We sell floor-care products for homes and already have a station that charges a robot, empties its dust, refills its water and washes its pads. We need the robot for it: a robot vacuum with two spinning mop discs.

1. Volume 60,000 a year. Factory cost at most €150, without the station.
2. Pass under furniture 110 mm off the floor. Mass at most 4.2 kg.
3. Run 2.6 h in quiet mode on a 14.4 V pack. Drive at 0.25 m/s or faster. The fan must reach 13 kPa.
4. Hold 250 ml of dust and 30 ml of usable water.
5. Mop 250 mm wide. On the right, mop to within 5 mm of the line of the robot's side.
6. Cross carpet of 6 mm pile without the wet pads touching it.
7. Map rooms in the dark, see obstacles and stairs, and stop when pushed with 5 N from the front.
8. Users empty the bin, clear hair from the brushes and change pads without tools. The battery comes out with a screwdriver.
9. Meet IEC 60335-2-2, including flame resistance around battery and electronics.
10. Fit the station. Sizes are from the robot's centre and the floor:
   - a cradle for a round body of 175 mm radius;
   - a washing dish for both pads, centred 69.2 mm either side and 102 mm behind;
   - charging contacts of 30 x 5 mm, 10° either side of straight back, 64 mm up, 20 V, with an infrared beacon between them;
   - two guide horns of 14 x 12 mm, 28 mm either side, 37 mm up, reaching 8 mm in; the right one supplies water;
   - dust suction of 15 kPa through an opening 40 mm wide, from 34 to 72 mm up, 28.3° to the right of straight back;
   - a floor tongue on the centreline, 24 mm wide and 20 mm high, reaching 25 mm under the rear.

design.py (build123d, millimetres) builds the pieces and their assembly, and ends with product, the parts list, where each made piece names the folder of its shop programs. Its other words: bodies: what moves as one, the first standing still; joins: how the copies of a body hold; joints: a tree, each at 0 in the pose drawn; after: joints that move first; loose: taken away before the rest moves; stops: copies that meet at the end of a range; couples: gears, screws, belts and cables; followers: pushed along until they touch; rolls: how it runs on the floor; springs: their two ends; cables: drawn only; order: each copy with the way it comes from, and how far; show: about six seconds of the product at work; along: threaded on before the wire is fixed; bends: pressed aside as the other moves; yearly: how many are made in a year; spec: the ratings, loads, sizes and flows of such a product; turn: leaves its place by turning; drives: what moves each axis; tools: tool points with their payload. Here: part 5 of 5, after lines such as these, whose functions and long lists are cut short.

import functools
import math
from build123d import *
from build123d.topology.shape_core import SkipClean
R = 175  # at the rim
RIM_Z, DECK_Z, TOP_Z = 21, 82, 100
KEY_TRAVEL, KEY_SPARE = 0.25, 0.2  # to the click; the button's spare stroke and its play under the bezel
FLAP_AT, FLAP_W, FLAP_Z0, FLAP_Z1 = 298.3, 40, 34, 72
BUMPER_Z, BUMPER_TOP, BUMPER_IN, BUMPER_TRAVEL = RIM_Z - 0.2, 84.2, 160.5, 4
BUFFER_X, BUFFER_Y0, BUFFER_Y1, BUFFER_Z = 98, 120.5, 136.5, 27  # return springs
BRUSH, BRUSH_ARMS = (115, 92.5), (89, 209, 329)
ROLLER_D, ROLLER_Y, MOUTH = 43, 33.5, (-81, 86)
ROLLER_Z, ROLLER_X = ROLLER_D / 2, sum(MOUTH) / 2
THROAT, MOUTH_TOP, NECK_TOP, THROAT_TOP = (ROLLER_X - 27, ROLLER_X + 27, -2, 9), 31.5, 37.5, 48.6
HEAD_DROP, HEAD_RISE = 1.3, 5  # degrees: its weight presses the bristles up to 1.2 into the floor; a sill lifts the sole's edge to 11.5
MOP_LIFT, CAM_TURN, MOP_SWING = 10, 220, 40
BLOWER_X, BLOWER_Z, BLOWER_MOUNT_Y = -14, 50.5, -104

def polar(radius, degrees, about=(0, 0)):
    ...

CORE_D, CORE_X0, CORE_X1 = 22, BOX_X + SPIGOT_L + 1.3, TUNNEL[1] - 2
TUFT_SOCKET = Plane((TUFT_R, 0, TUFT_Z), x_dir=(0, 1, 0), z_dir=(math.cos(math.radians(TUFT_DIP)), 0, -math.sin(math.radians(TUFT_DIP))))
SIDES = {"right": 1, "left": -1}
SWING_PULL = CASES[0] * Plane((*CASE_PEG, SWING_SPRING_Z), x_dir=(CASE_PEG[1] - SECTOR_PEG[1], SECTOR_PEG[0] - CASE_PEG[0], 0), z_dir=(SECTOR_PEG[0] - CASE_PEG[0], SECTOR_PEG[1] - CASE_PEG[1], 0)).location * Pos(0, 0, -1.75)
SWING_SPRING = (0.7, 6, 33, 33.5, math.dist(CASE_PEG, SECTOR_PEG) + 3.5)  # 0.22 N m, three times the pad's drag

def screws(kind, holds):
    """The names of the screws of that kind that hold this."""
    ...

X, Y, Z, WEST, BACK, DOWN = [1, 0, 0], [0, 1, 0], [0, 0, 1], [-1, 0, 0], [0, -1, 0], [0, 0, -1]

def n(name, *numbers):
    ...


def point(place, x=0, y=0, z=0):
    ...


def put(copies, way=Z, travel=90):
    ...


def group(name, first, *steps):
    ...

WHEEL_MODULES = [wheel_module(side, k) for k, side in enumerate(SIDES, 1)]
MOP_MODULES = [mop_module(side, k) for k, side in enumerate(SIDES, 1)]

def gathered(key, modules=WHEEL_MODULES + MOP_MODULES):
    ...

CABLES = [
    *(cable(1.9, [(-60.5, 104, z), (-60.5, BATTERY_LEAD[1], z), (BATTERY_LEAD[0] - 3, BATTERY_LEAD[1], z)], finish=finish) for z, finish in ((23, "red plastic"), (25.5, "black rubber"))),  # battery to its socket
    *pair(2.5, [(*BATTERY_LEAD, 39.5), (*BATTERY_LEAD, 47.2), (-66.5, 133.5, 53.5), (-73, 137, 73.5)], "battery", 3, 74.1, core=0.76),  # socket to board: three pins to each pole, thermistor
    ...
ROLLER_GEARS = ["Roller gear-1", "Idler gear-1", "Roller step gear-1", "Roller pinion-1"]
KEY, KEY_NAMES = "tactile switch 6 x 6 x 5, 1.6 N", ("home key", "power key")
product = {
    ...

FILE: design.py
    "stops": [*gathered("stops"), {"joint": "bumper", "at": -BUMPER_TRAVEL, "between": ["Bumper liner-1", "Chassis-1"]}, {"joint": "bumper", "at": 0, "between": ["Bumper strip-1", "Chassis-1"]},
              *({"joint": "mop swing", "at": end, "between": ["Mop case-1", "Chassis-1"]} for end in (0, MOP_SWING)), {"joint": "mop swing", "at": MOP_SWING, "between": ["Swing sector-1", "Right wheel hood-1"]},
              {"joint": "mop arm", "at": 0, "between": ["Mop case lid-1", "Swing sector-1"]}, {"joint": "mop arm", "at": -MOP_SWING, "between": ["Mop case-1", "Chassis-1"]},
              {"joint": "dust flap", "at": 0, "between": ["Dust flap-1", "Dust port-1"]},
              {"joint": "brush head", "at": -HEAD_DROP, "between": ["Roller housing-1", "Chassis-1"]}, {"joint": "brush head", "at": HEAD_RISE, "between": ["Roller housing-1", "Upper shell-1"]},
              {"joint": "button", "at": -KEY_TRAVEL, "between": ["Button-1", "Key board-1"]}, {"joint": "button", "at": 0, "between": ["Button-1", "Button bezel-1"]}],
    "followers": [*gathered("followers"), *({"joint": f"{side} bump switch", "between": [f"Switch lever-{k}", "Bumper liner-1"], "toward": 1} for k, side in enumerate(SIDES, 1)),
                  *({"joint": name, "between": [f"Key plunger-{k}", "Button-1"], "toward": 1} for k, name in enumerate(KEY_NAMES, 1))],
    "springs": [*gathered("springs"), {"copy": "Swing spring-1", "from": ["mop arm", point(SWING_PULL)], "to": ["mop swing", point(SWING_PULL, z=SWING_SPRING[-1])]},
                *({"copy": f"Bumper spring-{k}", "from": ["frame", [i * BUFFER_X, BUFFER_Y0, BUFFER_Z]], "to": ["bumper", [i * BUFFER_X, BUFFER_Y1, BUFFER_Z]]} for k, i in ((1, 1), (2, -1)))],
    "joins": [
        *gathered("joins"),
        ["Badge-1", "Turret cap-1", "glue"], ["Button bezel-1", "Upper shell-1", "glue"], *([copy, "Key board-1", "solder"] for copy in n("Key switch", 1, 2)),
        *([copy, "Upper shell-1", "glue"] for copy in n("Lid magnet", 1, 2, 3, 4) + n("Vent foam", 1, 2)), *([copy, "Lid-1", "glue"] for copy in n("Lid magnet", 5, 6, 7, 8)),
        ["Rear window-1", "Rear panel-1", "glue"], *([copy, "Rear window-1", "glue"] for copy in n("Charging contact", 1, 2)), ["Dock receiver-1", "Rear panel-1", "glue"], ["Refill valve-1", "Rear panel-1", "press"],
        ["Bumper liner-1", "Bumper-1", "weld"], ["Bumper band-1", "Bumper-1", "glue"], ["Front window-1", "Bumper-1", "glue"], *([copy, "Chassis-1", "glue"] for copy in n("Switch case", 1, 2)),
        ["Caster stem-1", "Caster fork-1", "press"], ["Caster pin-1", "Caster fork-1", "press"],
        *([copy, "Roller core-1", "glue"] for copy in n("Bristle row", 1, 2) + n("Roller blade", 1, 2)), ["Roller plug-1", "Roller core-1", "weld"], ["Bearing outer ring-3", "Roller core-1", "press"], ["Bearing inner ring-3", "Roller cap-1", "press"],
        ["Bearing outer ring-4", "Roller gear case-1", "press"], ["Small bearing outer ring-1", "Roller gear cover-1", "press"], ["Roller pinion-1", "Roller motor shaft-1", "press"],
        *([copy, "Roller gear-1", "press"] for copy in ("Bearing inner ring-4", "Small bearing inner ring-1")), ["Sole-1", "Roller housing-1", "snap"], ["Throat bellows-1", "Bin well-1", "glue"],
        ["Guard-1", "Chassis-1", "snap"], ["Battery cover-1", "Chassis-1", "snap"], ["Battery pad-1", "Chassis-1", "glue"],
        ["Side brush hub-1", "Side brush shaft-1", "snap"], ["Side brush-1", "Side brush hub-1", "press"], *([copy, "Side brush-1", "glue"] for copy in n("Tuft", 1, 2, 3)), ["Swing pinion-1", "Swing motor shaft-1", "press"],
        ["Bin seal-1", "Bin lid-1", "glue"], ["Bin lid-1", "Bin-1", "snap"], *([copy, "Bin-1", "glue"] for copy in ("Bin flap-1", "Inlet flap-1", "Door magnet-1")), ["Bin door-1", "Bin flap-1", "glue"],
        *([copy, "Filter-1", "glue"] for copy in ("Filter gasket-1", "Filter magnet-1")), ["Bin sensor-1", "Bin well-1", "glue"], ["Well gasket-1", "Bin well-1", "glue"], ["Throat gasket-1", "Bin well-1", "glue"],
        ["Blower boot-1", "Blower-1", "press"], ["Blower mount-1", "Blower-1", "press"],
        ["Emptying duct lid-1", "Emptying duct-1", "weld"], ["Exhaust duct lid-1", "Exhaust duct-1", "weld"], ["Tank lid-1", "Tank-1", "weld"],
        ["Dust port-1", "Upper shell-1", "glue"], ["Duct gasket-1", "Emptying duct-1", "glue"], ["Level probe-1", "Tank lid-1", "glue"], *([copy, "Mop case-1", "glue"] for copy in n("Swing magnet", 1, 2)),
        *([copy, "Chassis-1", "glue"] for copy in ("Carpet sensor-1", "Speaker-1", *n("Swing sensor", 1, 2))),
    ],
    "drives": [
        *gathered("drives"),
        # 0.06 N m and 30 rpm through 70:12; a sensor at each end stops it
        {"joint": "mop swing", "by": ["Swing motor-1", "Swing motor shaft-1"], "rated": 0.3, "peak": 0.45, "speed": 30},
        {"joint": "roller", "by": ["Roller motor-1", "Roller motor shaft-1"], "rated": 0.042, "peak": 0.25, "speed": 8000},  # 8 mN m through 6.1:1, 86% efficient
        {"joint": "side brush", "by": ["Side brush motor-1", "Side brush shaft-1"], "rated": 0.06, "peak": 0.25, "speed": 1200},
        {"joint": "lidar", "by": ["Lidar base-1", "Lidar head-1"], "rated": 0.003, "peak": 0.01, "speed": 2000},
        {"joint": "impeller", "by": ["Blower-1", "Blower impeller-1"], "rated": 0.007, "peak": 0.015, "speed": 420000},
    ],
    "tools": [{"on": "Bin-1", "at": [0, -20, 45], "payload_kg": 0.15}],  # a full bin, about 300 ml of dust
    "rolls": {"along": Y, "wheels": [["right wheel", "Tyre-1"], ["left wheel", "Tyre-2"], ["caster wheel", "Caster wheel-1"]]},
    "bends": [["Well gasket-1", "Bin flap-1"], ["Well gasket-1", "Bin door-1"], ["Throat bellows-1", "Roller housing-1"]],  # the foam gives way as the bin is lifted, and the bellows as the head floats
    "cables": CABLES,
    "order": [
        {"put": ["Chassis-1"]},
        group("caster", "Caster fork-1", put("Caster stem-1", DOWN, 40), put("Caster wheel-1", DOWN, 25), put("Caster pin-1", X, 45)), put("@caster", DOWN, 45), {"put": ["Caster clip-1"], "path": [[-7, 0, 0], [0, 0, 40]]},
        put(n("Cliff sensor", 1, 2, 3, 4) + n("Swing sensor", 1, 2) + ["Carpet sensor-1", "Speaker-1", "Battery socket-1"]), put(screws("Small screw", "cliff") + screws("Small screw", "socket")),
        *(put([f"Switch case-{k}", f"Switch lever-{k}"]) for k in (1, 2)), put(n("Bumper spring", 1, 2)),
        group("roller drive", "Roller gear case-1", put(["Bearing inner ring-4", "Bearing outer ring-4"], X, 15), put(["Roller motor-1", "Roller motor shaft-1"], X, 25), put(n("Roller motor screw", 1, 2), WEST, 20),
              put(n("Roller gear pin", 1, 2), WEST, 20), *(put(gear, WEST, 30) for gear in ROLLER_GEARS)),
        group("roller drive cover", "Roller gear cover-1", put(["Small bearing inner ring-1", "Small bearing outer ring-1"], X, 15)),
        group("brush head", "Roller housing-1", put("@roller drive", WEST, 70), put("@roller drive cover", WEST, 15), put(screws("Small screw", "box"), WEST, 15)), put("@brush head"),
        *gathered("order", WHEEL_MODULES), put(screws("Large screw", "hoods")), put(screws("Large screw", "hood towers"), DOWN, 45), put(n("Wheel spring", 1, 2)), put(n("Hood strip", 1, 2)),
        put(["Side brush motor-1", "Side brush shaft-1"]), put(n("Side brush screw", 1, 2), DOWN, 30),
        put("Pump-1"), put("Pump screw-1", DOWN, 30),
        *gathered("order", MOP_MODULES), put(screws("Large screw", "left mop"), DOWN, 45), put("Swing sector-1"), put("Swing spring-1"), put(screws("Small screw", "case peg") + screws("Small screw", "sector peg")),
        group("swing drive", "Swing bracket-1", put(["Swing motor-1", "Swing motor shaft-1"], Z, 20), put(n("Swing motor screw", 1, 2), DOWN, 30), put("Swing pinion-1", DOWN, 25)),
        put("@swing drive"), put(screws("Large screw", "bracket")),
        group("tank", "Tank-1", put("Tank lid-1", Z, 15), put("Level probe-1", Z, 45)), put("@tank"), put(screws("Large screw", "tank"), DOWN, 40),
        group("emptying duct", "Emptying duct-1", put("Emptying duct lid-1", Z, 15), put("Duct gasket-1", [*polar(1, FLAP_AT), 0], 15)), put("@emptying duct"),
        group("exhaust duct", "Exhaust duct-1", put("Exhaust duct lid-1", Z, 15)), put("@exhaust duct"), put(screws("Large screw", "ducts"), DOWN, 70),
        group("blower", ["Blower-1", "Blower impeller-1"], put("Blower boot-1", Y, 15), put("Blower mount-1", BACK, 30)), put("@blower"),
        group("well", "Bin well-1", {"put": ["Well gasket-1"], "path": [[0, 8, 0], [0, 0, 60]]}, put(["Throat bellows-1", "Bin sensor-1"], DOWN, 45)), put("@well"), put(screws("Large screw", "well"), DOWN, 30), put("Throat gasket-1"),
        put("Front frame-1"), put(screws("Large screw", "frame")), put("Camera module-1"), put(screws("Large screw", "camera")), put("Main board-1"), put(screws("Small screw", "board")),
        group("rear panel", "Rear panel-1", put("Rear window-1", BACK, 15), put(n("Charging contact", 1, 2), BACK, 20), put(["Dock receiver-1", "Refill valve-1"], Y, 25)), put("@rear panel"),
        group("keys", "Key board-1", *(put([f"Key switch-{k}", f"Key plunger-{k}"], Z, 10) for k in (1, 2))),
        group("top", "Upper shell-1", put(n("Lid magnet", 1, 2, 3, 4), Z, 15), put(n("Vent foam", 1, 2), DOWN, 70), *(put(copy, [*polar(-1, FLAP_AT), 0], 25) for copy in ("Dust flap-1", "Dust port-1")),
              put("@keys", DOWN, 60), put(screws("Small screw", "keys"), DOWN, 60),
              put("Button-1", Z, 15), put("Button bezel-1", Z, 15), put(["Lidar base-1", "Lidar head-1"], Z, 40), put("Turret cap-1", Z, 30), put(n("Turret screw", 1, 2, 3, 4), Z, 40), put("Badge-1", Z, 10),
              put("Front panel-1", Z, 30), put(screws("Small screw", "panel"), DOWN, 60)),
        put("@top"), put(screws("Large screw", "shell"), DOWN, 80),
        group("bumper", "Bumper-1", put("Bumper liner-1", DOWN, 20), put("Front window-1", BACK, 30), put("Bumper band-1", Y, 60)), put("@bumper", Y, 200), put("Bumper strip-1", DOWN, 30), put(screws("Small screw", "strip"), DOWN, 30),
        put("Battery pad-1", DOWN, 60), put("Battery-1", DOWN, 60), put(screws("Large screw", "battery"), DOWN, 30), put("Battery cover-1", DOWN, 35),
        group("roller", "Roller core-1", *(put(f"{name}-{k}", [*Vector(Y).rotate(Axis.X, way + 180 * k)], 30) for name, way in (("Bristle row", 89), ("Roller blade", -1)) for k in (1, 2)), put("Roller plug-1", WEST, 15),
              put(["Bearing inner ring-3", "Bearing outer ring-3"], X, 15), put("Roller cap-1", X, 15)),
        # As its user does it: tilted on to the square, then swung up
        {"put": ["@roller"], "turn": {"at": [CORE_X0 + 1.7, ROLLER_Y, ROLLER_Z], "axis": Y, "angle": 6}, "path": [[5.5, 0, -0.6], [0, 0, -50]]},
        group("sole", "Sole-1", put("Guard lip-1", DOWN, 15), put("Lip strip-1", DOWN, 15), put(screws("Small screw", "lip"), DOWN, 20)), put("@sole", DOWN, 35), put("Guard-1", DOWN, 35),
        group("side brush", "Side brush-1", put("Side brush hub-1", Z, 15), *(put(f"Tuft-{k}", [*TUFT_SOCKET.z_dir.rotate(Axis.Z, turn)], 15) for k, turn in enumerate(BRUSH_ARMS, 1))), put("@side brush", DOWN, 30),
        *gathered("last"),
        group("bin lid", "Bin lid-1", put("Bin seal-1", DOWN, 15)), group("filter", "Filter-1", put("Filter gasket-1", BACK, 10), put("Filter magnet-1", Y, 10)),
        group("bin", "Bin-1", put("Bin flap-1", BACK, 10), put("Bin door-1", BACK, 10), put(["Door magnet-1", "Inlet flap-1"], Z, 60), put("@filter", Z, 60), put("@bin lid", Z, 20)), put("@bin"),
        group("lid", "Lid-1", put(n("Lid magnet", 5, 6, 7, 8), DOWN, 10)), put("@lid", Z, 40),
    ],
    "show": [
        {"move": {"roll": 200, "roller": -2160, "side brush": 720, "right mop": 720, "left mop": -720, "lidar": 1080, "impeller": 1440}, "seconds": 2, "steady": True},
        {"move": {"roll": 400, "roller": -4320, "side brush": 1440, "right mop": 1440, "left mop": -1440, "lidar": 2160, "impeller": 2880, "mop swing": MOP_SWING}, "seconds": 2, "steady": True},
        {"move": {"roll": 500, "roller": -5400, "side brush": 1800, "right mop": 1800, "left mop": -1800, "lidar": 2700, "impeller": 3600, "mop swing": 0}, "seconds": 1, "steady": True},
        {"move": {"roll": 600, "roller": -6480, "side brush": 2160, "right mop": 1800 - CAM_TURN, "left mop": CAM_TURN - 1800, "right mop lift": CAM_TURN, "left mop lift": -CAM_TURN, "brush head": 3, "lidar": 3240, "impeller": 4320}, "seconds": 1.5, "steady": True},
    ],
    "spec": {"size": [2 * R, None, TOP_Z], "grams": 3840, "volts": 14.4, "run_hours": 2.6,
             "flows": [{"of": "air", "in": [ROLLER_X, THROAT[3] + 1, 25], "out": [BLOWER_X, -33, BLOWER_Z], "open": {"inlet flap": 60}, "bore": 8}]},  # from the roller's throat to the filter
}
